**Background**
A national postal operator is tendering for robot arms to move totes between roll cages, shelves and conveyors in its sorting halls. Staff lift up to 30 kg by hand today. It needs a six-axis palletizing robot arm, complete with a tote gripper and ready to anchor to the floor. The framework covers 300 a year. The operator's own technicians will service them. The control cabinet is supplied separately.

**Goals**
- Carry 50 kg at the tool flange, gripper included, and reach 2,012 mm from the waist axis to the wrist centre.
- Handle totes of up to 30 kg with rims 500 to 1,600 mm above the floor, centred 0.8 to 1.5 m from the waist axis.
- Axes 1 to 6 travel ±165°, +120/−90°, +140/−70°, ±190°, ±120° and ±360°, at 140, 110, 125, 220, 220 and 330°/s.
- Return to a taught point within 0.2 mm.
- Hold arm and tote if power or air fails.
- Any motor can be exchanged on site in an hour, and grease renewed from outside.
- Cost to make: EUR 20,000.

**Constraints**
- Totes: 400 × 400 × 370 mm, open on top. The rim is 20 mm high and stands out 19 mm. Under it, each handle leaves 228 mm between two webs.
- Floor: concrete. Fixed footprint at most 700 × 700 mm; total mass at most 800 kg.
- Tool flange: ISO 9409-1-100-6-M8.
- Supply: 400 V three-phase servo power and 24 V from the cabinet; air at 6 bar.
- Indoor halls with paper dust: IP40 for the arm, IP54 for the wrist.
- The maker is a medium-sized machine builder with machining, sheet metal, welding, assembly and painting. It buys from foundries, forges, moulders, gear makers, electronics firms and drive suppliers.

---

**Loads at full stretch**

1. **Load cases.** J1 to J6 run from waist to tool. At full stretch the flange is 2.07 m from J2, so the payload asks 50 × 9.81 × 2.07 = 1,015 N m. The moving links, estimated at 235 kg, add about 1,850. J3 holds 50 × 9.81 × 1.20 = 590 N m, plus about 320 for forearm and wrist. J1 lifts nothing but must swing about 520 kg m².

2. **Shoulder height.** With a tote hanging level, the wrist centre is 315 mm above its rim: 815 to 1,915 mm above the floor. An arm bolted straight to the floor has its shoulder at 560. The highest tote at 1.5 m then puts the wrist 1,913 mm from J2, but the arm spans 870 + √(970² + 210²) = 1,862. A 500 mm pedestal brings this down to 1,598. It is a 250 × 10 square tube with four ribs, welded between plates. J2's peak of 9,000 N m strains the tube to 12 MPa.

**Where the motors sit**

3. **Elbow drive.** A parallelogram would let the J3 motor sit at the shoulder, but it locks at its dead centre before 180° of travel, and J3 needs 210°. J3 therefore has its motor and reducer on its own axis. J2 manages without a balancer.

4. **Wrist drives.** Three motors in the wrist would save shafts and bevel gears. They weigh 14.1 kg and would add 14.1 × 9.81 × 0.97 = 134 N m at J3, and their cables would twist with J4. They sit at the elbow instead, and two of them drive through the hollow forearm.

**What each axis needs and gets**

5. **Ratios.** Each ratio turns the required speed into about 3,000 rpm at the motor. Cycloidal reducers are chosen over planetary ones for low backlash. Rated torque is motor torque × ratio × 0.74 to 0.8.

| Axis | Need | Motor × ratio | Rated | Reducer |
|---|---|---|---|---|
| J1 | 520 kg m² | 19 N m × 124 | 1,880 N m | 1,960 |
| J2 | 2,870 N m | 28 × 162 | 3,600 | 3,700 |
| J3 | 910 N m | 12 × 141 | 1,350 | 1,600 |
| J4 | 190 N m | 3.2 × 80 | 200 | 490 |
| J5 | 190 N m | 3.2 × 84 | 200 | 245 |
| J6 | 1 kg m² | 3.2 × 53 | 125 | 245 |

J1 reaches full speed in 0.7 s. The 190 N m is for a full tote held sideways. One motor type serves all three wrist axes, for cost and spares.

**Stiff near the shoulder, light near the tool**

6. **Iron links.** Base, turret, lower arm and elbow housing are ductile iron. The lower arm is a closed box with 10 mm walls, 172 wide at its waist. There 9,000 N m over about 220,000 mm³ gives 41 MPa. Aluminium of the same section would bend more than twice as far. The elbow's neck is strained more, to an estimated 120 MPa.

7. **Aluminium links.** Forearm, wrist body, tilt housing and cheek are A356-T6, because iron would weigh 2.7 times as much on the longest lever. The forearm tapers from 210 to 110 with an 8 mm wall at its neck. A 50 kg load 780 mm beyond the neck's start gives 383 N m, or 6 MPa.

8. **Shafts in the forearm.** A 35 mm tube shaft drives J5, and a 16 mm shaft inside it drives J6 at 330/6 × 37.3 = 2,050 rpm. Over its full 837 mm the inner shaft would whirl near 2,750 rpm. Two guide bushes cut the longest span to 366 and raise that to about 14,000.

9. **Tilt axis.** The tilt housing hangs between the J5 reducer and a ball bearing 135 mm from the middle of the reducer's own bearings. The reducer alone would take the whole tilting moment on bearings 27 mm apart.

**Cables, crashes and totes**

10. **Harness.** J1's reducer is hollow. A sleeve of 64 bore carries a 32 mm conduit and four motor leads, clamped on both sides so that no twist reaches a plug. One 14 mm hose takes air and signals past the wrist in a free loop of 1,650 mm.

11. **Stops.** J1 to J3 meet polyurethane sleeves on mild steel pins 2 to 3° past their travel. A sleeve takes 300 J, but a full-speed J1 crash carries ½ × 520 × 2.44² = 1.55 kJ. The pins bend and are replaced.

12. **Gripper.** Suction fails on an open tote. Two air cylinders of 40 bore (660 N closing at 6 bar, less the area of the 14 mm rod) bring hooks 16 mm under the rim, between the handle webs. Four spring pins press the rim down with about 45 N each. Rod locks keep the jaws shut without air. The gripper weighs about 11 kg, so a full tote makes 41 kg.

**Making 300 a year**

- **Links:** sand-cast, all but the tilt housing and the cheek round cores, then milled; the forearm is turned, and the lower arm's carrier seats are ground. They need draft, even walls and openings for the cores; the lower arm has four of 64 mm. Die-casting tools would not pay at this volume.
- **Pedestal:** S235, laser-cut and sawn, then welded. The top plate is faced and reamed afterwards.
- **Spur gears:** 16MnCr5, hobbed and case-hardened, with ground seats. Mitre gears are bought in pairs.
- **Shafts:** turned C45 with milled key seats. Tool flange and pinion stud are 42CrMo4.
- **Motor plate and hand plate:** milled 6061-T6.
- **Sheet pieces:** laser-cut; valve bracket and stainless jaws are also bent.
- **Small pieces:** pins, posts, hub and cover are turned; rim blocks and hose post are sawn; hold-down springs are coiled.
- **Bought:** motors with brakes and absolute encoders, reducers, bearings, seals, connectors, cylinders, valve and sensors.

**Assembly and service**

1. Weld, level and anchor the pedestal.
2. Join turret, J1 reducer and base; lay in the harness, bolt the base down and add the J1 motor.
3. Fit the J2 reducer and motor, then the lower arm, then the elbow with J3.
4. Fit the J4 reducer, forearm, shafts, motor plate and wrist motors.
5. Fit the wrist body, J5, tilt housing, cheek, hand plate, J6 and flange. Shims set the mitre gears.
6. Fit clamps, junction box, plugs and panel, then the gripper.
7. Grease, set each zero with an 8 mm pin, and calibrate.

For service, every motor leaves with its pinion or input gear through its own opening after two plugs and four screws. The axis loses its brake with the motor, so arm or hand must be propped first, or it could fall on a technician. Before release the arm needs a service prop that holds the needs in the table, 2,870 N m at J2; fitting it counts towards the hour.

**Check against the brief**

- **Payload:** met while the 50 kg has its centre within about 165 mm of the flange. Beyond that, J5's 200 N m falls short with the hand held level. J6's reducer then bears 50 × 9.81 × 0.21 = 103 N m of tilt on its own bearings, which is to be tested.
- **Reach:** met, 150 + 1,862 = 2,012 mm.
- **Tote heights:** met; the wrist is at most 1,598 mm from J2, against 1,862, and for a rim at 745 mm, 0.8 m out, J3 bends down 62° of its 70°.
- **Travel:** J1 to J3 met between their stops, with the conduit's loops at both ends to be tested. J4 to J6 to be tested: with all three at their ends the hose needs an estimated 1,620 of its 1,650 mm. J4 to J6 have no stop pins.
- **Speed:** to be tested. The J1 to J3 motors run above their rated speed. Lifting at full stretch and speed, J2 needs 2,870 × 1.92 / 0.79 = 7.0 kW from a 4.5 kW motor, so only briefly.
- **Repeatability:** to be tested.
- **Holding without power or air:** brakes on all axes and rod locks on both jaws; brake torque to be tested.
- **Motor exchange in an hour:** missed at J2 to J6, whose motors can't come out safely without the service prop. Where it bears on turret, arm and hand, its strength and the time it takes to fit have to be worked out. J1 can't fall, and its exchange is to be tested.
- **Grease from outside:** met at J1 to J3, the elbow's gear case, the wrist body and the tilt housing's spur gears. The wrist body's screw-access plugs are no grease ports, so it has a filler on top and an outlet below, like the tilt housing's. Missed at J6's second mitre pair: it runs behind the wrist cover, which has no port and must come off. The cover needs a filler and an outlet.
- **Footprint:** met on the floor, 620 × 620 mm. Missed by 22 mm over the connector hoods at the rear, which bring the depth to 722 mm. The floor plate must lose 27 mm at its front edge (722 − 27 = 695, which leaves 5 for tolerances), but its middle front anchor can't just move back with the edge. At 255 mm from the middle instead of 270, its washer would begin at 255 − 18.5 = 236.5, under a top plate that reaches 245, and the anchor couldn't be set from above. A new anchor pattern for the shorter plate, and the anchors' pull in it, have to be worked out.
- **Mass:** met by estimate, 680 kg of 800: 520 for the arm and 160 for pedestal, gripper and tote.
- **Tool flange and supply:** met, with six M8 on a 100 mm circle, a 63 mm recess and an 8 mm pin hole; motors for 400 V, brakes, valve and sensors for 24 V, and cylinders sized at 6 bar.
- **IP40 and IP54:** to be tested.
- **Cost:** not costed. Bought parts, castings and shop hours at 300 a year have to be added up against the EUR 20,000 before release. Sand castings, the welded pedestal, the common wrist motor and catalogue reducers serve it.

The hose loop also stands about 450 mm off the wrist, by estimate, and the cell must leave it that room. A roll cage can't: it is usually 700 to 800 mm wide, at most 400 to each side of its middle, so work in roll cages is missed. Work at shelves isn't shown: the wrist alone stands 315 + 105 = 420 mm above the rim, and the shelves' clear height has to be asked of the operator. Before release the hose needs a spring take-up at the elbow that draws the loop in. Its stroke and pull have to be worked out, and it is to be tested with J4 to J6 at their ends. The model still lacks this take-up, the service prop and the wrist cover's grease ports, and its floor plate still has its full depth.

design.py (build123d, millimetres) builds the pieces and their assembly, and ends with product, the parts list, where each made piece names the folder of its shop programs. Its other words: bodies: what moves as one, the first standing still; joins: how the copies of a body hold; joints: a tree, each at 0 in the pose drawn; after: joints that move first; loose: taken away before the rest moves; stops: copies that meet at the end of a range; couples: gears, screws, belts and cables; springs: their two ends; cables: drawn only; order: each copy with the way it comes from, and how far; show: about six seconds of the product at work; stands: false if it is held, hung or bolted down; mounted: what a wall, door or bench holds; part_of: the larger machine; yearly: how many are made in a year; spec: the ratings, loads, sizes and flows of such a product; drives: what moves each axis; tools: tool points with their payload. Part 1 of 6:

FILE: design.py
"""Six-axis handling and palletizing arm, 50 kg at 2012 mm, on its pedestal with a tote gripper."""

import math
from bisect import bisect
from collections import namedtuple
from functools import cache
from itertools import accumulate

from build123d import *


# ---------------------------------------------------------------- axes
PEDESTAL_H = 500
SHOULDER_OUT, SHOULDER_UP = 150, 560  # J2 from the middle of the base face
LOWER_ARM, ELBOW_OFFSET, FOREARM, HAND = 870, 210, 970, 210
WAIST_TURN, ARM_LEAN, ELBOW_DROP = 16, 28, 41
WRIST_DROP = 90 - ARM_LEAN - ELBOW_DROP
J1_TRAVEL, J2_FORWARD, J2_BACK, J3_UP, J3_DOWN, J4_TRAVEL, J5_TRAVEL, J6_TRAVEL = 165, 120, 90, 140, 70, 190, 120, 360

# ---------------------------------------------------------------- shop standards
LEAD_IN, EDGE_BREAK = 0.5, 0.3  # cut edges that a hand meets are broken in the program, or by tumbling
SMALL_BLEND, BLEND, WIDE_BLEND = 3, 5, 12  # where cast shapes meet
SLIP, PRESS = 0.04, 0.01  # off a spigot's diameter; on a k6 seat's
SNUG, TIGHT = 0.01, 0.02  # off an N7 bore's diameter: to 32, and above
EASE, FLOAT = 0.01, 1  # one ring of each bearing slides: on its H7 bore or off its g6 seat; the room beside a ring that floats
LAND = 0.1  # ground off a drawn shaft where a lip seal runs (h11)
PITCH = {3: 0.5, 4: 0.7, 5: 0.8, 6: 1, 8: 1.25, 10: 1.5, 12: 1.75, 16: 2, 18: 1.5, 20: 2.5}  # M18 is fine, for plugs
CLEARANCE = {3: 3.4, 4: 4.5, 5: 5.5, 6: 6.6, 8: 9, 10: 11, 12: 13.5, 16: 17.5, 20: 22}
HEAD_SEAT = {4: 8, 5: 10, 6: 11, 8: 15, 10: 18, 12: 20, 16: 26, 20: 40}
CAP_HEAD = {3: (5.5, 2.5), 4: (7, 3), 5: (8.5, 4), 6: (10, 5), 8: (13, 6), 10: (16, 8), 12: (18, 10), 16: (24, 14), 20: (30, 17)}  # ISO 4762: head, key
KEYS = {12: (4, 4, 2.5), 14: (5, 5, 3), 19: (6, 6, 3.5), 24: (8, 7, 4), 30: (8, 7, 4), 35: (10, 8, 5)}  # DIN 6885: width, height, depth in the shaft
KEY_ROOM = 0.3  # over the key, in the hub
SHAFT_RINGS = {12: (11.5, 1, 15.5), 14: (13.4, 1, 18), 30: (28.6, 1.5, 36)}  # DIN 471: groove, thickness, outside
BORE_RINGS = {28: (29.4, 1.2, 23.5), 32: (33.7, 1.2, 27), 55: (58, 2, 44.5)}  # DIN 472: groove, thickness; inside of the ring, which has no lugs at 28 and 32
WASHERS = {6: (6.4, 12, 1.6), 8: (8.4, 16, 1.6)}  # ISO 7089, 300 HV, under the heads that bear on cast aluminium
Bearing = namedtuple("Bearing", "bore outside width")
B6001, B6006, B6801, B6816, B6820 = Bearing(12, 28, 8), Bearing(30, 55, 13), Bearing(12, 21, 5), Bearing(80, 100, 10), Bearing(100, 125, 13)
B6005, B6902, B6906, B3201 = Bearing(25, 47, 12), Bearing(15, 28, 7), Bearing(30, 47, 9), Bearing(12, 32, 16)  # a 3201 is 15.9 wide
Seal = namedtuple("Seal", "bore outside width")
SLEEVE_SEAL, TUBE_SEAL, INNER_SEAL, WRIST_SEAL = Seal(75, 95, 10), Seal(35, 47, 7), Seal(16, 22, 4), Seal(85, 95, 5)

# ---------------------------------------------------------------- bought drives
Pattern = namedtuple("Pattern", "circle count size")
Motor = namedtuple("Motor", "label square plate spigot nose screws frame cap_d cap shaft reach shoulder end_screw kg socket", defaults=[23])
J1_MOTOR = Motor("AC servo motor 3 kW 400 V 19 Nm, 180 flange, 24 V brake, absolute encoder, PTC thermal protector", 180, 18, 114.3, 3, Pattern(200, 4, 12), 180, 136, 58, 35, 79, 6, 12, 19.5)
J2_MOTOR = J1_MOTOR._replace(label="AC servo motor 4.5 kW 400 V 28 Nm, 180 flange, 24 V brake, absolute encoder, PTC thermal protector", frame=196, cap=52, kg=23.5, socket=40)
J3_MOTOR = Motor("AC servo motor 2.5 kW 400 V 12 Nm, 130 flange, 24 V brake, absolute encoder, PTC thermal protector", 130, 12, 110, 5, Pattern(145, 4, 8), 195, 100, 45, 24, 55, 7, 8, 11.5)
WRIST_MOTOR = Motor("AC servo motor 1 kW 400 V 3.2 Nm, 100 flange, 24 V brake, absolute encoder, PTC thermal protector", 100, 10, 95, 3, Pattern(115, 4, 8), 140, 74, 38, 19, 40, 5, 6, 4.7)
# A reducer's lengths count from its input face: seat and lip are the two faces of the case's flange.
Reducer = namedtuple("Reducer", "label length pilot seat lip spigot flange carrier bore case_screws out_screws ratio kg")
J1_REDUCER = Reducer("hollow cycloidal reducer, 1960 Nm, 35:1", 100, 12, 12, 42, 300, 346, 260, 136, Pattern(322, 12, 12), Pattern(200, 9, 16), 35, 42)
J2_REDUCER = Reducer("cycloidal reducer, 3700 Nm, 162:1", 105, 16, 40, 68, 255, 295, 222, 51, Pattern(276, 16, 12), Pattern(170, 12, 16), 162, 40)
J3_REDUCER = Reducer("cycloidal reducer, 1600 Nm, 141:1", 100, 16, 43, 67, 202, 238, 179, 39, Pattern(220, 16, 10), Pattern(140, 12, 12), 141, 22)
J4_REDUCER = Reducer("hollow cycloidal reducer on crossed rollers, 490 Nm, 37:1, tilting moment 2000 Nm", 77, 20, 20, 38, 148, 182, 134, 70, Pattern(165, 12, 8), Pattern(106, 8, 8), 37, 11)
J5_REDUCER = Reducer("cycloidal reducer with input shaft, 245 Nm, 45:1", 52, 16, 16, 30, 113, 133, 94, 22, Pattern(123, 12, 5), Pattern(79, 12, 6), 45, 3.8)
J6_REDUCER = J5_REDUCER._replace(label="cycloidal reducer with input shaft, 245 Nm, 19:1", ratio=19)
CARRIER_PILOT = 6  # how deep a carrier sits in its link
DOWELS = {5: (5, 16), 6: (6, 12), 8: (8, 20), 10: (10, 24), 12: (12, 24), 16: (12, 24)}  # one in each screw circle of a reducer, by the screws' size: diameter, length
DOWEL_LAND, DOWEL_WAIST = 0.2, 0.8  # of the diameter: each land of a diamond dowel, and its head across the relief
INPUT_D, INPUT_REACH, INPUT_SHOULDER, INPUT_HUB = 14, 21, 2, 16  # the wrist reducers' input shaft

# ---------------------------------------------------------------- gears
Gear = namedtuple("Gear", "module teeth")
J1_PINION, J1_WHEEL = Gear(3, 22), Gear(3, 78)
J4_PINION, J4_WHEEL = Gear(1.5, 38), Gear(1.5, 82)
J5_PINION, J5_WHEEL = Gear(1.5, 28), Gear(1.5, 52)
J6_PINION, J6_WHEEL = Gear(1.5, 33), Gear(1.5, 47)
HAND_PINION, HAND_WHEEL = Gear(2, 27), Gear(2, 53)
J5_MITRE, J6_MITRE = Gear(2.5, 28), Gear(2, 20)
BACKLASH = 0.05  # modules, off each gear's teeth
MITRE_FRONT, MITRE_BACK = 14, 32  # a small mitre gear's faces, from the cone's apex
J5_MITRE_FRONT, J5_MITRE_BACK = 37, 72

# ---------------------------------------------------------------- stops and zeros
# About 3 degrees past the ends of J1 to J3, a polyurethane sleeve on a mild steel pin meets a cast lug or a second pin.
# The sleeve takes 300 J. In a crash at full speed and reach (1.6 kJ at J1, 1 kJ at J2) the pins bend, take the rest, and are changed.
PIN_D, PIN_SEAT, PIN_PRESS, PIN_LIP, PIN_BOSS, PIN_PAD, BUFFER_D, LUG_D = 36, 44, 0.06, 3, 70, 68, 64, 50
J1_PIN_H, PIN_H, LUG_GAP = 33, 52, 5
# J1's two pins stand outside the turret's rim and the base's drum. Each slides into its socket, where a set screw in a groove keeps it.
J1_PIN_SLIP, KEEPER, KEEPER_AT, KEEPER_ROOT = 0.1, (10, 16), 32, 30
J1_STOP_R, J2_STOP_R, J3_STOP_R = 252, 185, 155
J2_LUG_ANGLE, J3_LUG_ANGLE, J2_STOP_MARGIN, J3_STOP_MARGIN = 15, 211, 20, 23.5
# At an axis's zero, and only there, one g6 pin passes through a reamed hole of one link into the other link.
# At J2 and J3 it enters the tip of the arm's stop lug, and at J4 a slot in the forearm's skirt.
ZERO_D, ZERO_DEPTH, ZERO_EAR_R = 8, 12, 13
J1_ZERO_R, J5_ZERO_R, J6_ZERO_R = 204, 85, 71

# ---------------------------------------------------------------- harness
CONDUIT_D, POWER_LEAD, ENCODER_LEAD, HOSE_D = 32, 12, 7, 14
# A two-part clamp: its bores (place, cable) and its two screws. Each bore is smaller than its cable by the squeeze.
Clamp = namedtuple("Clamp", "length height bores screws size screw_length")
CLAMP_SQUEEZE = 0.5
CONDUIT_CLAMP = Clamp(28, 44, ((0, CONDUIT_D),), (-23, 23), 6, 55)
DECK_CLAMP = Clamp(20, 20, ((-21, ENCODER_LEAD), (-11, ENCODER_LEAD), (3, POWER_LEAD), (18, POWER_LEAD)), (-31, 31), 5, 30)
LEAD_CLAMP = Clamp(20, 20, ((-13, POWER_LEAD), (2, POWER_LEAD), (15, ENCODER_LEAD)), (-26, 26), 5, 30)
ENCODER_CLAMP = Clamp(20, 20, ((0, ENCODER_LEAD),), (-10, 10), 5, 30)
HOSE_CLAMP = Clamp(20, 20, ((0, HOSE_D),), (-13, 13), 5, 30)

# ---------------------------------------------------------------- pedestal
FLOOR_PLATE, PEDESTAL_PLATE_T, PLATE_R = 620, 20, 10  # it is levelled on shims and grouted
TOP_PLATE, TOP_PLATE_CORNER, TOP_PLATE_T = 490, 50, 22  # faced after welding
COLUMN, COLUMN_WALL, COLUMN_R = 250, 10, 20
COLUMN_H = PEDESTAL_H - PEDESTAL_PLATE_T - TOP_PLATE_T
RIB_W, RIB_T = 100, 12
ANCHOR_CORNER, ANCHOR_SIDE = 240, 270

# ---------------------------------------------------------------- base; heights from the base face
FOOT, FOOT_T, FOOT_CORNER = 480, 25, 50
FOOT_BOLTS, FOOT_DOWEL, FOOT_EYES = (208, 160), 226, 188
DRUM_R, DRUM_H, COLLAR_R, COLLAR_H, DRUM_WALL = 220, 182, 192, 234, 13
GUSSET_R, GUSSET_T = 246, 16  # a rib between each pair of foot bolts
DECK_LOW, DECK_TOP = 126, 150
BOX_W, BOX_H, BOX_BACK, BOX_WALL, BOX_FRAME = 240, 200, 312, 12, 20
PANEL_W, PANEL_H, PANEL_T = 234, 194, 4
BASE_CLAMP_R, BASE_CLAMP_LOW, CLAMP_POST_D, DECK_CLAMP_R, DECK_CLAMP_ANGLE = 120, 54, 18, 152, 120
SLEEVE_D, SLEEVE_SEAT, SLEEVE_BORE, SLEEVE_PRESS = 80, SLEEVE_SEAL.bore, 64, 0.08
DRAIN_AT = (54, 0)

# ---------------------------------------------------------------- turret; heights from the base face
J1_INPUT = DECK_TOP + J1_REDUCER.length
TURRET_LOW = J1_INPUT - J1_REDUCER.seat
TURRET_R, TURRET_RIM, TURRET_CROWN = 222, 316, 350
J1_WHEEL_LOW, J1_WHEEL_W, J1_BEARING_AT, J1_SEAL_AT = 282, 28, 316, 333
TOWER, TOWER_TOP, TOWER_LID, TOWER_ANGLE = 190, 470, 24, 220
TOWER_PLUGS = [(-44, 285), (-44, 306)]  # beside the middle of its outer face, and height
STUD_D, STUD_SEAT, STUD_PRESS, STUD_FOOT, STUD_BOSS = 20, 18, 0.05, 276, 48  # it carries the bearing in the J1 pinion's teeth
HEAD_R, HEAD_WALL, J2_MOTOR_FACE, J2_INPUT = 165, 26, -8, 20
HEAD_FLOOR, HEAD_T = J2_MOTOR_FACE + HEAD_WALL, J2_INPUT + J2_REDUCER.seat
UPRIGHT_ROWS = [(300, -190, -62, -116, 104, 3, 20), (345, -226, -58, -82, 88, 3, 20), (400, -274, -50, -34, 62, 3.5, 24), (450, -290, -26, 2, 55, 4, 30), (520, -292, -8, 8, 52, 4, 30)]
TURRET_CLAMP, TURRET_LEAD_CLAMP, TURRET_ENCODER_CLAMP = (150, -75, 384), (-126, 62, 364), (44, -118, 348)

# ---------------------------------------------------------------- lower arm: X along it, Y to the rear, Z from the robot's middle plane
ARM_FACE = J2_INPUT + J2_REDUCER.length
ARM_PARTING, ARM_WALL = 160, 10
J2_HUB_R, J2_HUB_WEB, J2_HUB_WELL = 160, 31, 106
J3_HUB_R, J3_HUB_WEB, J3_HUB_WELL = 126, 25, 88
ARM_ROWS = [(*row, (3, 4), ARM_PARTING) for row in [
    (-150, -150, 150, 134, 194), (50, -150, 144, 134, 202), (170, -146, 110, 127, 220), (310, -122, 86, 114, 238), (480, -94, 78, 124, 248),
    (600, -96, 82, 136, 250), (720, -108, 100, 138, 248), (830, -114, 114, 138, 238), (986, -116, 116, 138, 230)]]
ARM_ROOM_ROWS = [(118, -142, 120, 132, 210, (3, 4), ARM_PARTING), *ARM_ROWS[2:7], (776, -108, 106, 139, 242, (3, 4), ARM_PARTING)]
CORE_HOLES, CORE_HOLE_D, CORE_BOSS = [(325, -20, 110), (600, -8, 131)], 64, 84
COPE_HOLES = [(255, -19, 238), (710, -4, 252)]  # on the outer side, for the prints that hold the core down
HUB_RIM = 11
ARM_CLAMPS = [(340, -10, 244), (640, 10, 254)]

# ---------------------------------------------------------------- elbow: X along the forearm, Y up, Z from the middle plane
J3_INPUT = ARM_FACE - J3_REDUCER.length
BOSS_R, BOSS_BACK, BOSS_WELL, J3_MOTOR_FACE, BOSS_WALL = 130, -15, 92, -2, 24
BOSS_FACE = J3_INPUT + J3_REDUCER.seat
# The neck between boss and gear case is a web with a haunch on its left; J3's peak torque strains it to 120 MPa.
ELBOW_WEB, WEB_FACES = [(0, 0, 100), (140, 55, 38), (172, 130, 30), (128, 140, 20)], (-12, BOSS_FACE - 6)
HAUNCH, HAUNCH_TIP, POCKET_FLOOR = [(90, 72, 16), (140, 55, 31), (168, 134, 22), (116, 140, 18)], (138, 200, -150), -14
# Stations along the forearm, from J3.
MOTOR_FACE, LID_T, ROOM_END, NOSE_FACE, NOSE_R = 85, 16, 174, 215, 105
CASE_FACE = MOTOR_FACE + LID_T
CASE_OUTLINE = [(0, -80, 200), (116, -75, 16), (116, 56, 30), (60, 148, 20), (0, 151, 200), (-60, 148, 20), (-116, 56, 30), (-116, -75, 16)]
CASE_PAD = 119
SIDE_MOTOR_DROP = 15  # degrees below the forearm's axis
J6_TEETH, J5_TEETH, J4_TEETH, TEETH_W = 105, 125, 146, 14
TUBE_BEARING_AT, J4_WHEEL_END = 149, 161
J4_INPUT = NOSE_FACE - J4_REDUCER.seat
J4_OUTPUT = J4_INPUT + J4_REDUCER.length
BRACKET_X, BRACKET_Y, BRACKET_T, BRACKET_LIP = (0, 150), (160, 378), 4, 45

# ---------------------------------------------------------------- forearm and wrist
NECK, NECK_R, NECK_BORE = 110, 55, 75
FOREARM_START, FOREARM_END, FOREARM_WALL = NOSE_FACE + 2, FOREARM - NECK, 8
FOREARM_CONE = [(NOSE_R, 255), (96, 330), (80, 425), (70, 470), (59, 505), (NECK_R, 560)]
FOREARM_SPIGOT = 6
FRONT_BEARING_AT = FOREARM_END - B6006.width
TUBE_D, TUBE_BORE, INNER_SHAFT_D = TUBE_SEAL.bore, 17.5, INNER_SEAL.bore
GUIDE_BUSH, BUSH_DEPTH, BUSH_PRESS = Bearing(INNER_SHAFT_D, 18, 20), 235, 0.05  # two guide the inner shaft in the tube
# Wrist: X toward the tool, Z along J5, both from the wrist centre.
WRIST_R, WRIST_ROOM_R, LOBE_R, LOBE_FACE = 76, 54, 105, 76
J5_INPUT = 48
JOURNAL_END, JOURNAL_BORE = -71, 70
DOWN_SHAFT = -2 * MITRE_BACK - B3201.width
DOWN_BEARINGS = (58, 106)
CHEEK_FACE, CHEEK_CROWN, COVER_FACE, COVER_D, COVER_T = 78, 118, -105, 122, 4
BARREL_TOP, BARREL_R, BARREL_PAD_W, EAR_R, GEAR_FLOOR = 110, 78, 126, 37, 117
FLANGE_D, FLANGE_T, FLANGE_RECESS, FLANGE_SCREWS, FLANGE_PIN = 125, 18, 63, Pattern(100, 6, 8), 8  # ISO 9409-1-100-6-M8
J6_INPUT = HAND - FLANGE_T - J6_REDUCER.length
LEG_ROWS = [(x, z0, -56, -half, half, n, 0) for x, z0, half, n in [(-76, -100, 76, 4), (20, -101, 74, 4), (60, -106, 62, 4), (100, -113, 48, 3.5), (J6_INPUT - 6, -114, 40, 2.8)]]

# ---------------------------------------------------------------- gripper: Z down from the flange, Y along the jaws' stroke
HUB_H, HUB_PILOT = 22, 40
GRIP_W, GRIP_L, GRIP_T = 220, 440, 12
CYLINDER, END_PLATE, CYLINDER_FRONT, CYLINDER_BORE, CYLINDER_STROKE = (120, 69, 54), (118, 12, 44), 164, 40, 25
LOCK_L, JAW_RESERVE = 22, 2  # the rod lock before each cylinder; the jaws meet the tote's rim this far before the pistons bottom
JAW_STROKE = CYLINDER_STROKE - JAW_RESERVE
JAW_W, JAW_T, JAW_AT, JAW_TOP, JAW_TIP = 220, 4, 210, 36, 184
BLOCK_W, BLOCK_H, BLOCK_AT = 28, 30, 90  # the blocks that clamp the rim's sides
# The hooks go in 5 under the rim, and then the arm lifts. Their ramps take a rim that is 8 lower, the sprung hold-down pins one that is 7 higher.
RAMP_H, RAMP_ANGLE = 3, 20
HOLD_AT, HOLD_D, HOLD_GUIDE_D, HOLD_FOOT_D, HOLD_FOOT_T, HOLD_OUT, HOLD_IN = (95, 186), 12, 15, 22, 6, 3, 12
HOLD_BUSH, HOLD_FLANGE_D, HOLD_FLANGE_T = Bearing(HOLD_D, 18, 20), 24, 3  # ISO 2795
SPRING_WIRE, SPRING_D, SPRING_COILS, SPRING_FREE = 1.8, 20, 11, 90  # each of the four presses the rim onto its hook with 45 N
HOSE_PLUG_TURN, HOSE_CLAMP_OUT, HOSE_POST, HOSE_EAR = 210, 60, (20, 40), (56, 60)
TOTE, TOTE_H, TOTE_TOP, TOTE_RIM, TOTE_HANDLE = 400, 370, 105, 20, 228


# ================================================================ helpers
def polar(r, angle):
    return r * math.cos(math.radians(angle)), r * math.sin(math.radians(angle))


def centres(a, b):
    return a.module * (a.teeth + b.teeth) / 2


def tip_r(gear):
    return gear.module * (gear.teeth + 2) / 2


def outline(points, plane=Plane.XY):
    """A closed outline; a third number rounds that corner."""
    with BuildSketch(plane) as sketch:
        Polygon(*[p[:2] for p in points], align=None)
        for x, y, r in (p for p in points if len(p) > 2):
            fillet(sketch.vertices().sort_by_distance((x, y, 0))[0], r)
    return sketch.sketch


def hull(circles, plane=Plane.XY):
    """A band round circles (x, y, r), which are listed anticlockwise."""
    edges, touch = [], []
    for (x, y, r), (u, v, s) in zip(circles, circles[1:] + circles[:1]):
        touch.append(math.degrees(math.atan2(v - y, u - x) - math.acos((r - s) / math.hypot(u - x, v - y))))
    for k, (x, y, r) in enumerate(circles):
        u, v, s = circles[(k + 1) % len(circles)]
        first, last = touch[k - 1], touch[k - 1] + (touch[k] - touch[k - 1]) % 360
        arc = [Vector(x, y) + polar(r, a) for a in (first, (first + last) / 2, last)]
        edges += [Edge.make_three_point_arc(*arc), Edge.make_line(arc[2], Vector(u, v) + polar(s, last))]
    return plane * Face(Wire(edges))


def broken(points, size=LEAD_IN):
    """A turned profile (r, z), listed anticlockwise, with a chamfer on each square outside corner."""
    out = []
    for a, p, b in zip(points[-1:] + points, points, points[1:] + points[:1]):
        u, v = Vector(a[:2]) - Vector(p[:2]), Vector(b[:2]) - Vector(p[:2])
        square = p[0] > 0 and len(p) == 2 and abs(u.dot(v)) < 1e-9 and v.cross(u).Z > 0 and min(u.length, v.length) > 1.5 * size
        out += [(p[0] + w.X * size, p[1] + w.Y * size) for w in (u.normalized(), v.normalized())] if square else [p]
    return out


def turned(points, plane=Plane.XY, mode=Mode.ADD):
    """Revolves a profile (r, z) about the plane's normal."""
    return revolve(outline(points, Plane(plane.origin, plane.x_dir, -plane.y_dir)), Axis(plane.origin, plane.z_dir), mode=mode)


def tube(bore, outside, start, end):
    return [(bore / 2, start), (outside / 2, start), (outside / 2, end), (bore / 2, end)]


def boss(at, out, d, depth):
    """A cast boss whose face lies at the point, with draft."""
    turned([(0, -depth), (d / 2 + depth * 0.06, -depth), (d / 2, 0), (0, 0)], Plane(at, z_dir=out))


def level(z, x=0, y=0):
    return Plane((x, y, z))


def under(z, x=0):
    """A level that looks down."""
    return Plane((x, 0, z), EAST, DOWN)


def ring(plane, pattern, first=None):
    """The points of a screw circle; without first, they straddle the plane's X."""
    circle, count = pattern[:2]
    return [plane.from_local_coords(polar(circle / 2, (180 / count if first is None else first) + 360 * k / count)) for k in range(count)]


def corners(x, y, z=0):
    return [(a * x, b * y, z) for a, b in ((1, 1), (-1, 1), (-1, -1), (1, -1))]


# Like holes: their name, the way out of the metal, the mouths, and the steps (how, diameter, depth) from the mouth in.
Holes = namedtuple("Holes", "name out points steps")
UP, DOWN, EAST, WEST, NORTH, SOUTH = Vector(0, 0, 1), Vector(0, 0, -1), Vector(1, 0, 0), Vector(-1, 0, 0), Vector(0, 1, 0), Vector(0, -1, 0)


def tapped(size, depth):
    return [("tap", size, depth), ("drill", size - PITCH[size], depth + 3 * PITCH[size])]


def tapped_through(size, depth):
    return [("tap", size, depth + 2 * PITCH[size]), ("drill", size - PITCH[size], depth + 4 * PITCH[size])]


def clear(size, depth, seat=0):
    return [("spot", HEAD_SEAT[size], seat)] * bool(seat) + [("drill", CLEARANCE[size], depth + 1)]


def reamed(d, depth, deeper=1.5):
    return [("ream", d, depth), ("drill", d - 0.2, depth + deeper)]


def seat(d, depth):
    return [("seat", d, depth)]


def pin_socket(through):
    """With a hole behind it for the air, and for a drift."""
    return seat(PIN_D, PIN_SEAT) + [("drill", 8, through + 1)]


def dowel_hole(name, plane, screws, jig=False):
    """The dowel of a reducer's screw circle lies on the plane's X, between two screws."""
    d, length = DOWELS[screws.size]
    return Holes(name, plane.z_dir, [plane.from_local_coords((screws.circle / 2, 0))], reamed(d, length / 2 + 1.5, 0) if jig else reamed(d, length / 2))


def zero_hole(axis, at, out, depth=ZERO_DEPTH, jig=False):
    return Holes(f"{axis} zero", out, [at], reamed(ZERO_D, depth, 0) if jig else reamed(ZERO_D, depth))


def keeper_hole(socket, out, wall):
    """For the set screw of a J1 stop pin."""
    return Holes("stop pin's set screw", out, [Vector(socket.points[0]) - socket.out * KEEPER_AT + out * (PIN_D / 2 + wall)], tapped_through(KEEPER[0], wall))


def clamp_holes(name, plane, clamp, steps=None):
    return Holes(name, plane.z_dir, [plane.from_local_coords((0, y)) for y in clamp.screws], steps or tapped(clamp.size, clamp.screw_length - clamp.height + 2))


def clamp_pad(plane, clamp, depth):
    extrude(rounded_box(24, 2 * clamp.screws[1] + 20, 10, plane), -depth, taper=-2)


def grease_port(name, at, out, wall):
    return Holes(name, out, [at], [("tap", 10, 16), ("drill", 8.5, wall)])


def cut_holes(*table):
    for holes in table:
        (how, d, _), z = holes.steps[0], 0
        points = [(0, 0)] + [(d / 2 + LEAD_IN, 0)] * (how == "seat")
        for k, (_, d, depth) in enumerate(holes.steps):
            points += [(d / 2, -z - LEAD_IN * (k == 0 and how == "seat")), (d / 2, -depth)] * (depth > z)
            z = depth
        cutter = turned(points + [(0, -z)], mode=Mode.PRIVATE)
        with Locations(*mouths(holes)):
            add(cutter, mode=Mode.SUBTRACT)


def mouths(holes, lift=0):
    """Where a screw or pin stands in each hole: lift above the mouth."""
    return [Plane(Vector(p) + holes.out * lift, z_dir=holes.out).location for p in holes.points]


def seats(holes):
    return mouths(holes, -holes.steps[0][2])


def keyway(d, start, end):
    """The keyway of a hub, toward +X."""
    width, height, depth = KEYS[d]
    with Locations((0, 0, start)):
        Box(d / 2 + height - depth + KEY_ROOM, width, end - start, align=(Align.MIN, Align.CENTER, Align.MIN), mode=Mode.SUBTRACT)


def key_shape(d, middle, length, mode):
    """A round-ended key, or its seat, on the +X side of a shaft."""
    width, height, depth = KEYS[d]
    with BuildSketch(Plane((d / 2 - depth, 0, middle), (0, 0, 1), (1, 0, 0))) as sketch:
        SlotOverall(length, width)
    extrude(sketch.sketch, height, mode=mode)


def ring_groove(d, start, end):
    """A DIN 471 groove, as points of a shaft's profile."""
    return [(d / 2, start), (SHAFT_RINGS[d][0] / 2, start), (SHAFT_RINGS[d][0] / 2, end), (d / 2, end)]


def tooth_gap(module, teeth, backlash):
    """One gap of a 20 degree involute gear, about +X."""
    pitch, angle = module * teeth / 2, math.radians(20)
    base, root, top = pitch * math.cos(angle), pitch - 1.25 * module, pitch + 1.1 * module
    involute = lambda r: math.tan(a := math.acos(min(base / r, 1))) - a
    half = lambda r: math.degrees((math.pi / 2 + backlash) / teeth + involute(r) - involute(pitch))
    low = root + 0.3 * module
    flank = [polar(r, half(r)) for r in (max(low, base) + (top - max(low, base)) * k / 4 for k in range(5))]
    foot = [polar(root, half(low) - math.degrees(0.2 * module / root))] + [polar(low, half(low))] * (base > low)
    edges = [Edge.make_line((foot[0][0], -foot[0][1]), foot[0]), Edge.make_line((flank[-1][0], -flank[-1][1]), (top + module, 0)), Edge.make_line((top + module, 0), flank[-1])]
    for side in (1, -1):
        run = [(x, side * y) for x, y in foot + flank]
        edges += [Edge.make_line(a, b) for a, b in zip(run, run[1:len(foot) + 1])] + [Edge.make_spline([Vector(p) for p in run[len(foot):]])]
    return Face(Wire(edges))


def hob(gear, start, end):
    """Spur teeth, one of them on +X."""
    gap = Solid.extrude(Pos(0, 0, start - 0.1) * tooth_gap(*gear, BACKLASH), (0, 0, end - start + 0.2))
    with PolarLocations(0, gear.teeth, 180 / gear.teeth):
        add(gap, mode=Mode.SUBTRACT)


def meshed(gear, mate, toward, mate_turn=0):
    """The turn at which a gear meshes with its mate, which lies in the direction toward."""
    return toward + 180 / gear.teeth - (mate_turn - toward - 180) * mate.teeth / gear.teeth


# ---------------------------------------------------------------- lofted bodies
def section(x, y0, y1, z0, z1, n, mid, slope):
    """The outline across X at x: y0 to y1 wide at height mid, z0 to z1 high. n: 2 an ellipse, 6 nearly square. Both halves lean in from mid by slope."""
    y, half, edges = (y0 + y1) / 2, (y1 - y0) / 2, []
    for high, power in zip((z1 - mid, z0 - mid), n):
        lean = min(slope * abs(high), 0.6 * half)
        turns = [k * math.pi / 400 for k in range(401)]
        rise = [abs(math.sin(t)) ** (2 / power) if 0 < k < 400 else 0 for k, t in enumerate(turns)]
        fine = [Vector(x, y + (half - lean * r) * math.copysign(abs(math.cos(t)) ** (2 / power), math.cos(t)), mid + high * r) for t, r in zip(turns, rise)]
        run = [0, *accumulate((b - a).length for a, b in zip(fine, fine[1:]))]
        spots = [(bisect(run, s := run[-1] * k / 12) - 1, s) for k in range(1, 12)]
        points = [fine[0], *(fine[i] + (fine[i + 1] - fine[i]) * ((s - run[i]) / (run[i + 1] - run[i])) for i, s in spots), fine[-1]]
        ways = [Vector(0, -lean, way * high).normalized() * (run[-1] / 12) for way in (1, -1)]
        edges.append(Edge.make_spline(points, ways, parameters=list(range(13)), scale=False))
    return Wire(edges)


def rounded(s, depth, how):
    """Rows that close the end s over depth: a "dome", a barrel about "y", or "flat" with an edge of that radius."""
    x, y0, y1, z0, z1, n, mid = s
    y, out = (y0 + y1) / 2, []
    for f in (0.03,) * (how == "y") + (0.12, 0.2, 0.3, 0.4, 0.5, 0.6, 0.7, 0.8, 0.87, 0.93, 0.97, 0.99, 1):
        fy, fz = {"dome": (f, f), "y": (1, f), "flat": (1, 1)}[how]
        edge = abs(depth) * (1 - f) * (how == "flat")
        out.append((x + depth * (1 - math.sqrt(1 - f * f)), y + (y0 - y) * fy + edge, y + (y1 - y) * fy - edge, mid + (z0 - mid) * fz + edge, mid + (z1 - mid) * fz - edge, n, mid))
    return out


def even(rows):
    """Rows at even steps, on curves that pass through the given ones and never overshoot them."""
    flat = [(*r[:5], *(r[5] if isinstance(r[5], tuple) else (r[5], r[5])), r[6]) for r in rows]
    steps = [math.hypot(b[0] - a[0], max(abs(v - u) for u, v in zip(a[1:5], b[1:5]))) for a, b in zip(flat, flat[1:])]
    rates = [[(v - u) / h for u, v in zip(a, b)] for a, b, h in zip(flat, flat[1:], steps)]
    slopes = [rates[0], *([2 * p * q / (p + q) if p * q > 0 else 0 for p, q in zip(a, b)] for a, b in zip(rates, rates[1:])), rates[-1]]
    out, count = [], min(max(round(sum(steps) / 15), 20), 40)
    for i in range(count):
        s, k = i * sum(steps) / (count - 1), 0
        while k < len(steps) - 1 and s > steps[k]:
            s, k = s - steps[k], k + 1
        t, h = s / steps[k], steps[k]
        r = [(1 + 2 * t) * (1 - t) ** 2 * a + t * (1 - t) ** 2 * h * p + t * t * (3 - 2 * t) * b + t * t * (t - 1) * h * q for a, b, p, q in zip(flat[k], flat[k + 1], slopes[k], slopes[k + 1])]
        out.append((*r[:5], (r[5], r[6]), r[7]))
    return out


def body(rows, wall=0, start=None, end=None, draft=1.5, at=Plane.XY):
    """A smooth solid along X through rows (x, y0, y1, z0, z1, n, mid); with wall, the room inside it. start, end: (depth, how) closes that end."""
    if wall:
        slope = lambda k, i: (rows[min(k + 1, len(rows) - 1)][i] - rows[max(k - 1, 0)][i]) / (rows[min(k + 1, len(rows) - 1)][0] - rows[max(k - 1, 0)][0])
        rows = [(r[0], *(r[i] + wall * math.hypot(1, slope(k, i)) * (1 if i % 2 else -1) for i in range(1, 5)), *r[5:]) for k, r in enumerate(rows)]
    for way, how in ((1, start), (-1, end)):
        if how:
            first, *rest = rows[::way]
            rows = (rounded((first[0] + way * wall, *first[1:]), way * (how[0] - wall), how[1]) + rest)[::way]
    rows = even(rows)
    near = [(rows[max(k - 1, 0)], rows[min(k + 1, len(rows) - 1)]) for k in range(len(rows))]
    steep = [min(math.hypot(1, max(abs(b[1] - a[1]), abs(b[2] - a[2])) / (b[0] - a[0])), 4) for a, b in near]
    return Solid.make_loft([at * section(*r, math.tan(math.radians(draft)) * s) for r, s in zip(rows, steep)])


def rounded_box(w, h, r, plane):
    with BuildSketch(plane) as sketch:
        RectangleRounded(w, h, r)
    return sketch.sketch


def clipped_square(side, corner, r):
    a, b = side / 2, side / 2 - corner
    return [(x, y, r) for x, y in ((a, -b), (a, b), (b, a), (-b, a), (-a, b), (-a, -b), (-b, -a), (b, -a))]


# ================================================================ pedestal
FOOT_POINTS = corners(*FOOT_BOLTS) + corners(*FOOT_BOLTS[::-1])
DOWEL_POINTS = [(FOOT_DOWEL, -110, 0), (-FOOT_DOWEL, 110, 0)]
ANCHOR_HOLES = Holes("anchors", UP, corners(ANCHOR_CORNER, ANCHOR_CORNER, PEDESTAL_PLATE_T) + ring(level(PEDESTAL_PLATE_T), (2 * ANCHOR_SIDE, 4), 0), [("cut", 22, PEDESTAL_PLATE_T)])
TOP_BOLT_HOLES = Holes("base bolts", UP, [(x, y, TOP_PLATE_T) for x, y, _ in FOOT_POINTS], [("cut", 22, TOP_PLATE_T)])
BASE_DOWEL, DIAMOND_SHANK, BASE_DOWEL_SEAT = (16, 40), 12, 18
TOP_DOWEL_HOLES = [Holes("base dowel", UP, [(x, y, TOP_PLATE_T)], reamed(d, TOP_PLATE_T + 1)) for (x, y, _), d in zip(DOWEL_POINTS, (BASE_DOWEL[0], DIAMOND_SHANK))]
TOP_OUTLINE = clipped_square(TOP_PLATE, TOP_PLATE_CORNER, 20)
TOP_VENT = Holes("vent", UP, [(0, 0, TOP_PLATE_T)], [("cut", 120, TOP_PLATE_T)])


def make_floor_plate():
    with BuildPart() as part:
        extrude(rounded_box(FLOOR_PLATE, FLOOR_PLATE, PLATE_R, Plane.XY), PEDESTAL_PLATE_T)
        cut_holes(ANCHOR_HOLES)
    return part.part


def make_column():
    with BuildPart() as part:
        with BuildSketch():
            RectangleRounded(COLUMN, COLUMN, COLUMN_R)
            RectangleRounded(COLUMN - 2 * COLUMN_WALL, COLUMN - 2 * COLUMN_WALL, COLUMN_R - COLUMN_WALL, mode=Mode.SUBTRACT)
        extrude(amount=COLUMN_H)
    return part.part


def make_rib():
    with BuildPart() as part:
        with BuildSketch():
            Rectangle(RIB_W, COLUMN_H, align=Align.MIN)
        extrude(amount=RIB_T)
    return part.part


def make_top_plate():
    with BuildPart() as part:
        extrude(outline(TOP_OUTLINE), TOP_PLATE_T)
        cut_holes(TOP_BOLT_HOLES, *TOP_DOWEL_HOLES, TOP_VENT)
    return part.part


# ================================================================ base
PANEL_PLANE = Plane((0, -BOX_BACK, BOX_H / 2), (1, 0, 0), SOUTH)
PANEL_SCREWS = [(x, y) for x in (-108, 108) for y in (-60, 60)] + [(x, y) for x in (-40, 40) for y in (-89, 89)]
FOOT_HOLES = Holes("foot bolts", UP, [(x, y, FOOT_T + 1) for x, y, _ in FOOT_POINTS], clear(20, FOOT_T + 1, 3))
FOOT_DOWEL_HOLES = Holes("dowels", DOWN, DOWEL_POINTS, reamed(BASE_DOWEL[0], FOOT_T + 1))
J1_CARRIER_SEAT = Holes("J1 carrier seat", UP, [(0, 0, DECK_TOP + CARRIER_PILOT)], seat(J1_REDUCER.carrier, CARRIER_PILOT))
SLEEVE_HOLE = Holes("sleeve seat", UP, [(0, 0, DECK_TOP)], seat(SLEEVE_SEAT, DECK_TOP - DECK_LOW + 1))
J1_CARRIER_HOLES = Holes("J1 carrier screws", DOWN, ring(level(DECK_LOW - 1), J1_REDUCER.out_screws), clear(16, DECK_TOP - DECK_LOW + 1, 3))
J1_CARRIER_DOWEL = dowel_hole("J1 carrier dowel", level(DECK_TOP), J1_REDUCER.out_screws)
DRAIN_HOLE = Holes("grease drain", DOWN, [(*DRAIN_AT, DECK_LOW)], tapped_through(10, DECK_TOP - DECK_LOW))
EYE_HOLES = Holes("lifting eyes", DOWN, corners(FOOT_EYES, FOOT_EYES), tapped_through(16, FOOT_T))  # for four eyebolts, which come off on site
BASE_ZERO = zero_hole("J1", (J1_ZERO_R, 0, COLLAR_H), UP)
BASE_PIN_HOLE = Holes("stop pin", UP, [(0, -J1_STOP_R, BOX_H + 2)], pin_socket(PIN_SEAT + 10))
BASE_PIN_WALL = 20
BASE_KEEPER_HOLE = keeper_hole(BASE_PIN_HOLE, SOUTH, BASE_PIN_WALL)  # behind the panel
# The harness is clamped before it enters J1: the conduit on two posts, the leads of the J1 and J2 motors under the deck
BASE_CLAMPS = [(under(BASE_CLAMP_LOW, -BASE_CLAMP_R), CONDUIT_CLAMP), (Plane((*polar(DECK_CLAMP_R, DECK_CLAMP_ANGLE), DECK_LOW), polar(1, DECK_CLAMP_ANGLE + 90), DOWN), DECK_CLAMP)]
BASE_CLAMP_HOLES = [clamp_holes("harness clamp", *held) for held in BASE_CLAMPS]
EARTH_HOLE = Holes("earth screw", SOUTH, [(70, -COLLAR_R - 2, 160)], tapped(6, 13))
PANEL_HOLES = Holes("panel screws", SOUTH, [PANEL_PLANE.from_local_coords(p) for p in PANEL_SCREWS], tapped(6, 11))
BASE_HOLES = [FOOT_HOLES, FOOT_DOWEL_HOLES, EYE_HOLES, J1_CARRIER_SEAT, SLEEVE_HOLE, J1_CARRIER_HOLES, J1_CARRIER_DOWEL, DRAIN_HOLE, BASE_PIN_HOLE, BASE_KEEPER_HOLE, BASE_ZERO,
              EARTH_HOLE, PANEL_HOLES, *BASE_CLAMP_HOLES]
CUP_R, SEAT_RING_R, BOX_DRAFT = COLLAR_R - 13, 142, 4
FOOT_OUTLINE = clipped_square(FOOT, FOOT_CORNER, 20)


def box_section(inset, low, back, front):
    """The connector box, or the room in it, as a bar along Y."""
    half, top = BOX_W / 2 - inset, BOX_H - inset
    shape = [(-half - BOX_DRAFT, low), (half + BOX_DRAFT, low), (half, top, 10), (-half, top, 10)]
    return extrude(outline(shape, Plane.XZ.offset(back)), back - front, dir=(0, 1, 0), mode=Mode.PRIVATE)


@cache
def base_skin():
    with BuildPart() as part:
        extrude(outline(FOOT_OUTLINE), FOOT_T, taper=2)
        turned([(0, 0), (DRUM_R + 8, 0), (DRUM_R + 7, FOOT_T - 1), (DRUM_R, FOOT_T + 8, 10), (DRUM_R - 4, DRUM_H - 4, 14), (COLLAR_R + 1, DRUM_H + 2, 4), (COLLAR_R, COLLAR_H, 3), (0, COLLAR_H)])
        add(box_section(0, 0, BOX_BACK, 150))
        fillet(part.edges(Select.NEW), BLEND)
        sections = ((FOOT_T - 1, GUSSET_R, GUSSET_T / 2), (DRUM_H - 12, DRUM_R - 6, GUSSET_T / 2 - 4))
        gusset = loft([hull([(COLLAR_R, 0, r), (front - r, 0, r)], level(z)) for z, front, r in sections], mode=Mode.PRIVATE)
        with PolarLocations(0, 4, 45):
            add(gusset)
        boss(BASE_PIN_HOLE.points[0], UP, PIN_D + 18, 6)
        loft([hull([(CUP_R, 0, r), (J1_ZERO_R - 2, 0, r)], level(z)) for z, r in ((DRUM_H - 24, ZERO_EAR_R + 1), (COLLAR_H, ZERO_EAR_R - 1))])  # the lug for the zero pin
        top = DECK_TOP + CARRIER_PILOT
        turned([(0, top), (SEAT_RING_R, top), (SEAT_RING_R + 4, DECK_TOP - 4), (CUP_R - 3, DECK_TOP - 4, 6), (CUP_R, COLLAR_H + 1), (0, COLLAR_H + 1)], mode=Mode.SUBTRACT)
    return part.part


@cache
def base_room():
    with BuildPart() as part:
        turned([(0, -1), (DRUM_R - DRUM_WALL, -1), (DRUM_R - DRUM_WALL - 4, DECK_LOW, 12), (0, DECK_LOW)])
        add(box_section(BOX_FRAME, BOX_FRAME, BOX_BACK + 1, BOX_BACK - BOX_FRAME))
        add(box_section(BOX_WALL, BOX_WALL, BOX_BACK - BOX_FRAME, COLLAR_R + 2))
        add(box_section(BOX_WALL, BOX_WALL, COLLAR_R + 2, 150) & Solid.make_box(BOX_W, 2 * BOX_BACK, DECK_LOW, Plane((-BOX_W / 2, -BOX_BACK, 0))))
        side = PIN_D + 2 * BASE_PIN_WALL
        extrude(rounded_box(side, side + 40, 16, level(BOX_H - PIN_SEAT - 8, 0, 20 - J1_STOP_R)), PIN_SEAT + 8, mode=Mode.SUBTRACT)  # metal round the stop pin
        for p in BASE_CLAMP_HOLES[0].points:
            turned([(0, 0), (CLAMP_POST_D / 2, 0), (CLAMP_POST_D / 2 + 3, DECK_LOW - BASE_CLAMP_LOW), (0, DECK_LOW - BASE_CLAMP_LOW)], Plane(p), Mode.SUBTRACT)
    return part.part


def make_base():
    with BuildPart() as part:
        add(base_skin())
        add(base_room(), mode=Mode.SUBTRACT)
        cut_holes(*BASE_HOLES)
    return part.part


# ================================================================ turret
J2_PLANE = Plane((0, SHOULDER_OUT, SHOULDER_UP), (0, 0, -1), EAST)
J2_PAD = J2_PLANE.offset(J2_MOTOR_FACE)
TOWER_PLANE = Plane((*polar(centres(J1_PINION, J1_WHEEL), TOWER_ANGLE), 0), (*polar(1, TOWER_ANGLE), 0), UP)
UPRIGHT_PLANE = Plane((0, 0, 0), UP, EAST)
J2_STOP_ANGLE = 180 - (J2_FORWARD - J2_LUG_ANGLE + J2_STOP_MARGIN)
J2_PINS = [polar(J2_STOP_R, side * J2_STOP_ANGLE) for side in (1, -1)]
J1_CASE_SEAT = Holes("J1 case seat", DOWN, [(0, 0, TURRET_LOW)], seat(J1_REDUCER.spigot, J1_REDUCER.pilot + 2))
J1_BEARING_SEAT = Holes("centre gear bearing", DOWN, [(0, 0, J1_BEARING_AT)], seat(B6820.outside + EASE, B6820.width + FLOAT) + [("mill", 114, B6820.width + 2)])
J1_SEAL_SEAT = Holes("sleeve seal", DOWN, [(0, 0, J1_SEAL_AT - 2)], seat(SLEEVE_SEAL.outside, SLEEVE_SEAL.width + 2) + [("mill", SLEEVE_D, TURRET_CROWN - J1_SEAL_AT + 3)])
J1_CASE_HOLES = Holes("J1 case screws", DOWN, ring(level(TURRET_LOW), J1_REDUCER.case_screws, TOWER_ANGLE + 15), tapped(12, 23))
J1_CASE_DOWEL = dowel_hole("J1 case dowel", Plane((0, 0, TURRET_LOW), -TOWER_PLANE.x_dir, DOWN), J1_REDUCER.case_screws)
TURRET_PIN_HOLE = Holes("stop pin", DOWN, [(0, J1_STOP_R, TURRET_LOW)], pin_socket(PIN_SEAT + 10))
TURRET_KEEPER_HOLE = keeper_hole(TURRET_PIN_HOLE, NORTH, (PIN_BOSS - PIN_D) / 2 + 1.5)
STUD_HOLE = Holes("pinion stud", UP, [TOWER_PLANE.origin + UP * STUD_FOOT], reamed(STUD_D, STUD_SEAT, 0))  # the stud is pressed to its floor
J1_MOTOR_SEAT = Holes("J1 motor seat", UP, [TOWER_PLANE.origin + UP * TOWER_TOP], seat(J1_MOTOR.spigot, 8) + [("mill", 104, TOWER_LID + 1)])
J1_MOTOR_HOLES = Holes("J1 motor screws", UP, ring(TOWER_PLANE.offset(TOWER_TOP), J1_MOTOR.screws), tapped(12, 20))
J1_FILL_HOLE = Holes("grease filler", UP, [(40, -178, TURRET_RIM + 4)], tapped_through(10, 20))
TOWER_PLUG_HOLES = Holes("grease level", TOWER_PLANE.x_dir, [TOWER_PLANE.from_local_coords((TOWER / 2 + 5, *p)) for p in TOWER_PLUGS], tapped_through(16, 40))
TURRET_CLAMPS = [(Plane(TURRET_CLAMP), CONDUIT_CLAMP), (Plane(TURRET_LEAD_CLAMP), LEAD_CLAMP), (Plane(TURRET_ENCODER_CLAMP, SOUTH, UP), ENCODER_CLAMP)]
TURRET_CLAMP_HOLES = [clamp_holes("harness clamp", *held) for held in TURRET_CLAMPS]
J2_CASE_SEAT = Holes("J2 case seat", EAST, [J2_PLANE.origin + EAST * HEAD_T], seat(J2_REDUCER.spigot, J2_REDUCER.pilot + 2))
J2_CASE_HOLES = Holes("J2 case screws", EAST, ring(J2_PLANE.offset(HEAD_T), J2_REDUCER.case_screws), tapped(12, 25))
J2_CASE_DOWEL = dowel_hole("J2 case dowel", J2_PLANE.offset(HEAD_T), J2_REDUCER.case_screws)
J2_PIN_HOLES = Holes("stop pins", EAST, [J2_PLANE.offset(HEAD_T).from_local_coords(p) for p in J2_PINS], pin_socket(PIN_SEAT + 10))
J2_MOTOR_SEAT = Holes("J2 motor seat", WEST, [J2_PAD.origin], seat(J2_MOTOR.spigot, HEAD_WALL + 1))
J2_MOTOR_HOLES = Holes("J2 motor screws", WEST, ring(J2_PAD, J2_MOTOR.screws), tapped(12, 15))
J2_FILL_HOLE = grease_port("grease filler", (HEAD_FLOOR + 14, SHOULDER_OUT, SHOULDER_UP + HEAD_R), UP, 49)
J2_ZERO_ANGLE, J2_ZERO_FACE, J2_ZERO_T = 180 + J2_LUG_ANGLE, HEAD_T - 6, 30
TURRET_ZEROS = [zero_hole("J1", (J1_ZERO_R, 0, TURRET_LOW), DOWN, TURRET_RIM - TURRET_LOW + 1),
                zero_hole("J2", J2_PLANE.offset(J2_ZERO_FACE).from_local_coords(polar(J2_STOP_R, J2_ZERO_ANGLE)), EAST, J2_ZERO_T + 1)]

TURRET_HOLES = [J1_CASE_SEAT, J1_BEARING_SEAT, J1_SEAL_SEAT, J1_CASE_HOLES, J1_CASE_DOWEL, TURRET_PIN_HOLE, TURRET_KEEPER_HOLE, STUD_HOLE, J1_MOTOR_SEAT, J1_MOTOR_HOLES, J1_FILL_HOLE, TOWER_PLUG_HOLES,
                *TURRET_CLAMP_HOLES, J2_CASE_SEAT, J2_CASE_HOLES, J2_CASE_DOWEL, J2_PIN_HOLES, J2_MOTOR_SEAT, J2_MOTOR_HOLES, J2_FILL_HOLE, *TURRET_ZEROS]
J2_MOTOR_PAD_R, J2_FACE_R, FACE_ROOM, TOWER_R = 124, 152, 5, 42


def ear(at, root, plane, height):
    """A cast ear round a stop pin, which widens to a circle about the plane's origin."""
    loft([hull([(0, 0, root - less), (*at, PIN_BOSS / 2 + 2 - less)], plane.offset(z)) for z, less in ((0, 0), (height, 1.5))])


def zero_ear(r, angle, plane, height):
    """A small cast ear for the zero pin, on the rim of a boss"""
    loft([hull([(*polar(r - 45, angle), 2 * ZERO_EAR_R - less), (*polar(r, angle), ZERO_EAR_R + 1.5 - less)], plane.offset(z)) for z, less in ((0, 0), (height, 1.5))])


@cache
def turret_skin():
    with BuildPart() as part:
        turned([(0, TURRET_LOW), (TURRET_R + 1, TURRET_LOW), (TURRET_R - 1, TURRET_RIM - 2, 14), (168, TURRET_RIM + 2, 30), (132, TURRET_RIM + 15, 30), (72, TURRET_CROWN, 12), (0, TURRET_CROWN)])
        loft([rounded_box(TOWER + 2 * grow, TOWER + 2 * grow, TOWER_R + grow, TOWER_PLANE.offset(z)) for z, grow in ((TURRET_LOW, 6), (TOWER_TOP, 0))])
        fillet(part.edges(Select.NEW), WIDE_BLEND)
        add(body(UPRIGHT_ROWS, at=UPRIGHT_PLANE))
        fillet(part.edges(Select.NEW), WIDE_BLEND)
        turned([(0, J2_MOTOR_FACE), (J2_MOTOR_PAD_R, J2_MOTOR_FACE), (J2_MOTOR_PAD_R + 4, 5), (HEAD_R - 1, 10, 14), (HEAD_R, HEAD_T - 5, 4), (J2_FACE_R + 1, HEAD_T - 4), (J2_FACE_R, HEAD_T), (0, HEAD_T)], J2_PLANE)
        ear((0, J1_STOP_R), 190, level(TURRET_LOW), PIN_SEAT + 10)
        for at, p in zip(J2_PINS, J2_PIN_HOLES.points):
            ear(at, 120, J2_PLANE.offset(HEAD_T - PIN_SEAT - 10), PIN_SEAT + 4)
            boss(p, EAST, PIN_PAD, 8)
        boss(J1_FILL_HOLE.points[0], UP, 24, 10)
        zero_ear(J2_STOP_R, J2_ZERO_ANGLE, J2_PLANE.offset(J2_ZERO_FACE - J2_ZERO_T), J2_ZERO_T)
        for plane, clamp in TURRET_CLAMPS:
            clamp_pad(plane, clamp, plane.origin.Z - TURRET_RIM + 6)
            fillet(part.edges(Select.NEW), BLEND)
        turned([(0, HEAD_FLOOR), (119, HEAD_FLOOR, 4), (121, HEAD_T + 1), (0, HEAD_T + 1)], J2_PLANE, Mode.SUBTRACT)
        for r, start, end in ((J2_MOTOR_PAD_R, J2_MOTOR_FACE - 20, J2_MOTOR_FACE), (J2_FACE_R, HEAD_T, HEAD_T + 20)):  # where the upright would stand over the machined faces
            turned(tube(0, 2 * (r + FACE_ROOM), start, end), J2_PLANE, Mode.SUBTRACT)
    return part.part


@cache
def turret_room():
    """The grease room round the centre gear, the chimney for the pinion and the hollow foot of the upright."""
    with BuildPart() as part:
        floor, roof = TURRET_LOW + 34, TURRET_RIM - 15
        turned([(0, TURRET_LOW - 1), (144, TURRET_LOW - 1), (143, floor, 5), (TURRET_R - 16, floor, 8), (TURRET_R - 17, roof, 8), (165, roof + 2), (126, J1_BEARING_AT - 2), (68, J1_BEARING_AT - 2), (66, J1_BEARING_AT), (0, J1_BEARING_AT)])
        loft([rounded_box(146 + 2 * grow, 162 + 2 * grow, 50 + grow, TOWER_PLANE.offset(z).moved(Pos(10, 0, 0))) for z, grow in ((floor + 2, 3), (TOWER_TOP - TOWER_LID, 0))])
        loft([rounded_box(w, h, 16, level(z, x, y)) for z, x, y, w, h in ((roof - 10, -2, 130, 150, 90), (335, 4, 140, 124, 112), (385, 12, 158, 66, 140))])
        turned(tube(0, 2 * ZERO_EAR_R, TURRET_LOW, roof + 4), level(0, J1_ZERO_R), Mode.SUBTRACT)  # metal round the zero pin's hole
        extrude(hull([(0, 0, STUD_BOSS / 2), (24, 0, STUD_BOSS / 2 + 8)], TOWER_PLANE.offset(J1_INPUT + 2)), STUD_FOOT - J1_INPUT - 2, dir=UP, mode=Mode.SUBTRACT)  # the bracket for the pinion's stud
    return part.part


def make_turret():
    with BuildPart() as part:
        add(turret_skin())
        add(turret_room(), mode=Mode.SUBTRACT)
        cut_holes(*TURRET_HOLES)
    return part.part


# ================================================================ lower arm
ARM_PAD = ARM_FACE - CARRIER_PILOT
ARM_HUBS = [(0, J2_REDUCER, J2_HUB_R, J2_HUB_WEB, J2_HUB_WELL), (LOWER_ARM, J3_REDUCER, J3_HUB_R, J3_HUB_WEB, J3_HUB_WELL)]
CARRIER_SEATS = [Holes("carrier seat", DOWN, [(x, 0, ARM_PAD)], seat(unit.carrier, CARRIER_PILOT)) for x, unit, *_ in ARM_HUBS]
CARRIER_HOLES = [Holes("carrier screws", UP, ring(level(ARM_PARTING + 1, x), unit.out_screws), clear(unit.out_screws.size, ARM_PARTING + 1 - ARM_FACE, ARM_PARTING + 1 - ARM_FACE - web)) for x, unit, _, web, _ in ARM_HUBS]
HUB_PLUG_HOLES = [Holes("grease plug", UP, [(x, 0, ARM_PARTING)], tapped_through(16, ARM_PARTING - ARM_FACE)) for x in (0, LOWER_ARM)]
CARRIER_DOWELS = [dowel_hole("carrier dowel", under(ARM_FACE, x), unit.out_screws, jig=True) for x, unit, *_ in ARM_HUBS]
STOP_LUGS = [Vector(*polar(J2_STOP_R, J2_LUG_ANGLE), HEAD_T + LUG_GAP), Vector(*polar(J3_STOP_R, J3_LUG_ANGLE), BOSS_FACE + LUG_GAP) + EAST * LOWER_ARM]
ARM_ZEROS = [zero_hole(axis, p, DOWN, jig=True) for axis, p in zip(("J2", "J3"), STOP_LUGS)]
CAP_HOLES = [Holes("core hole", out, [p], seat(CORE_HOLE_D, 24)) for out, places in ((DOWN, CORE_HOLES), (UP, COPE_HOLES)) for p in places]
GATE_AT, GATE_SECTION = J2_HUB_R + 1, [(y, ARM_PARTING + z) for y, z in ((-25, 0), (-24, -8), (24, -8), (25, 0), (24, 5), (-24, 5))]  # the pad where the runner is milled off
ARM_CLAMP_HOLES = [clamp_holes("conduit clamp", Plane(p), CONDUIT_CLAMP, tapped_through(CONDUIT_CLAMP.size, 24)) for p in ARM_CLAMPS]


@cache
def arm_skin():
    with BuildPart() as part:
        add(body(ARM_ROWS, start=(ARM_ROWS[0][2], "dome"), end=(ARM_ROWS[-1][2], "dome")))
        for x, unit, r, _, well in ARM_HUBS:
            pad = unit.carrier / 2 + HUB_RIM
            turned([(0, ARM_PAD), (pad, ARM_PAD), (pad + 3, ARM_FACE), (r - 1, ARM_FACE + 1, 6), (r, ARM_PARTING), (r - 1, ARM_PARTING + 14, 10), (r - 30, ARM_PARTING + 22), (0, ARM_PARTING + 22)], level(0, x))
            turned([(0, ARM_PARTING), (well - 1, ARM_PARTING, 5), (well + 6, 260), (0, 260)], level(0, x), Mode.SUBTRACT)
        extrude(outline(GATE_SECTION, Plane.YZ.offset(-GATE_AT)), 10, dir=EAST)
        for holes in CAP_HOLES:
            boss(holes.points[0], holes.out, CORE_BOSS, 16)
        for p in STOP_LUGS:
            turned([(0, p.Z), (LUG_D / 2 - 1, p.Z, 4), (LUG_D / 2 + 1.5, ARM_PARTING - 6), (0, ARM_PARTING - 6)], level(0, p.X, p.Y))
        for p in ARM_CLAMPS:
            extrude(rounded_box(30, 66, 10, Plane(p)), -16, taper=-3)
    return part.part


@cache
def arm_room():
    with BuildPart() as part:
        add(body(ARM_ROOM_ROWS, ARM_WALL, start=(26, "flat"), end=(26, "flat")))
        for p in STOP_LUGS:  # each lug runs on through the arm, and ties both walls
            turned(tube(0, LUG_D, p.Z, 260), level(0, p.X, p.Y), Mode.SUBTRACT)
    return part.part


def make_lower_arm():
    with BuildPart() as part:
        add(arm_skin())
        add(arm_room(), mode=Mode.SUBTRACT)
        cut_holes(*CARRIER_SEATS, *CARRIER_HOLES, *CARRIER_DOWELS, *HUB_PLUG_HOLES, *CAP_HOLES, *ARM_CLAMP_HOLES, *ARM_ZEROS)
    return part.part


# ================================================================ elbow housing and motor plate
def station(x):
    """The plane across the forearm's axis, in the elbow housing: X to the left, Y up."""
    return Plane((x, ELBOW_OFFSET, 0), DOWN, EAST)


# The three wrist motors round the forearm's axis: distance, direction.
J4_MOTOR_AT, J5_MOTOR_AT, J6_MOTOR_AT = (centres(J4_PINION, J4_WHEEL), 90), (centres(J5_PINION, J5_WHEEL), -SIDE_MOTOR_DROP), (centres(J6_PINION, J6_WHEEL), 180 + SIDE_MOTOR_DROP)
MOTOR_POINTS = [polar(*at) for at in (J4_MOTOR_AT, J5_MOTOR_AT, J6_MOTOR_AT)]
LID_SCREWS = [(side * x, y) for x, y in ((60, 110), (104, 46), (80, -67), (38, -68)) for side in (1, -1)]
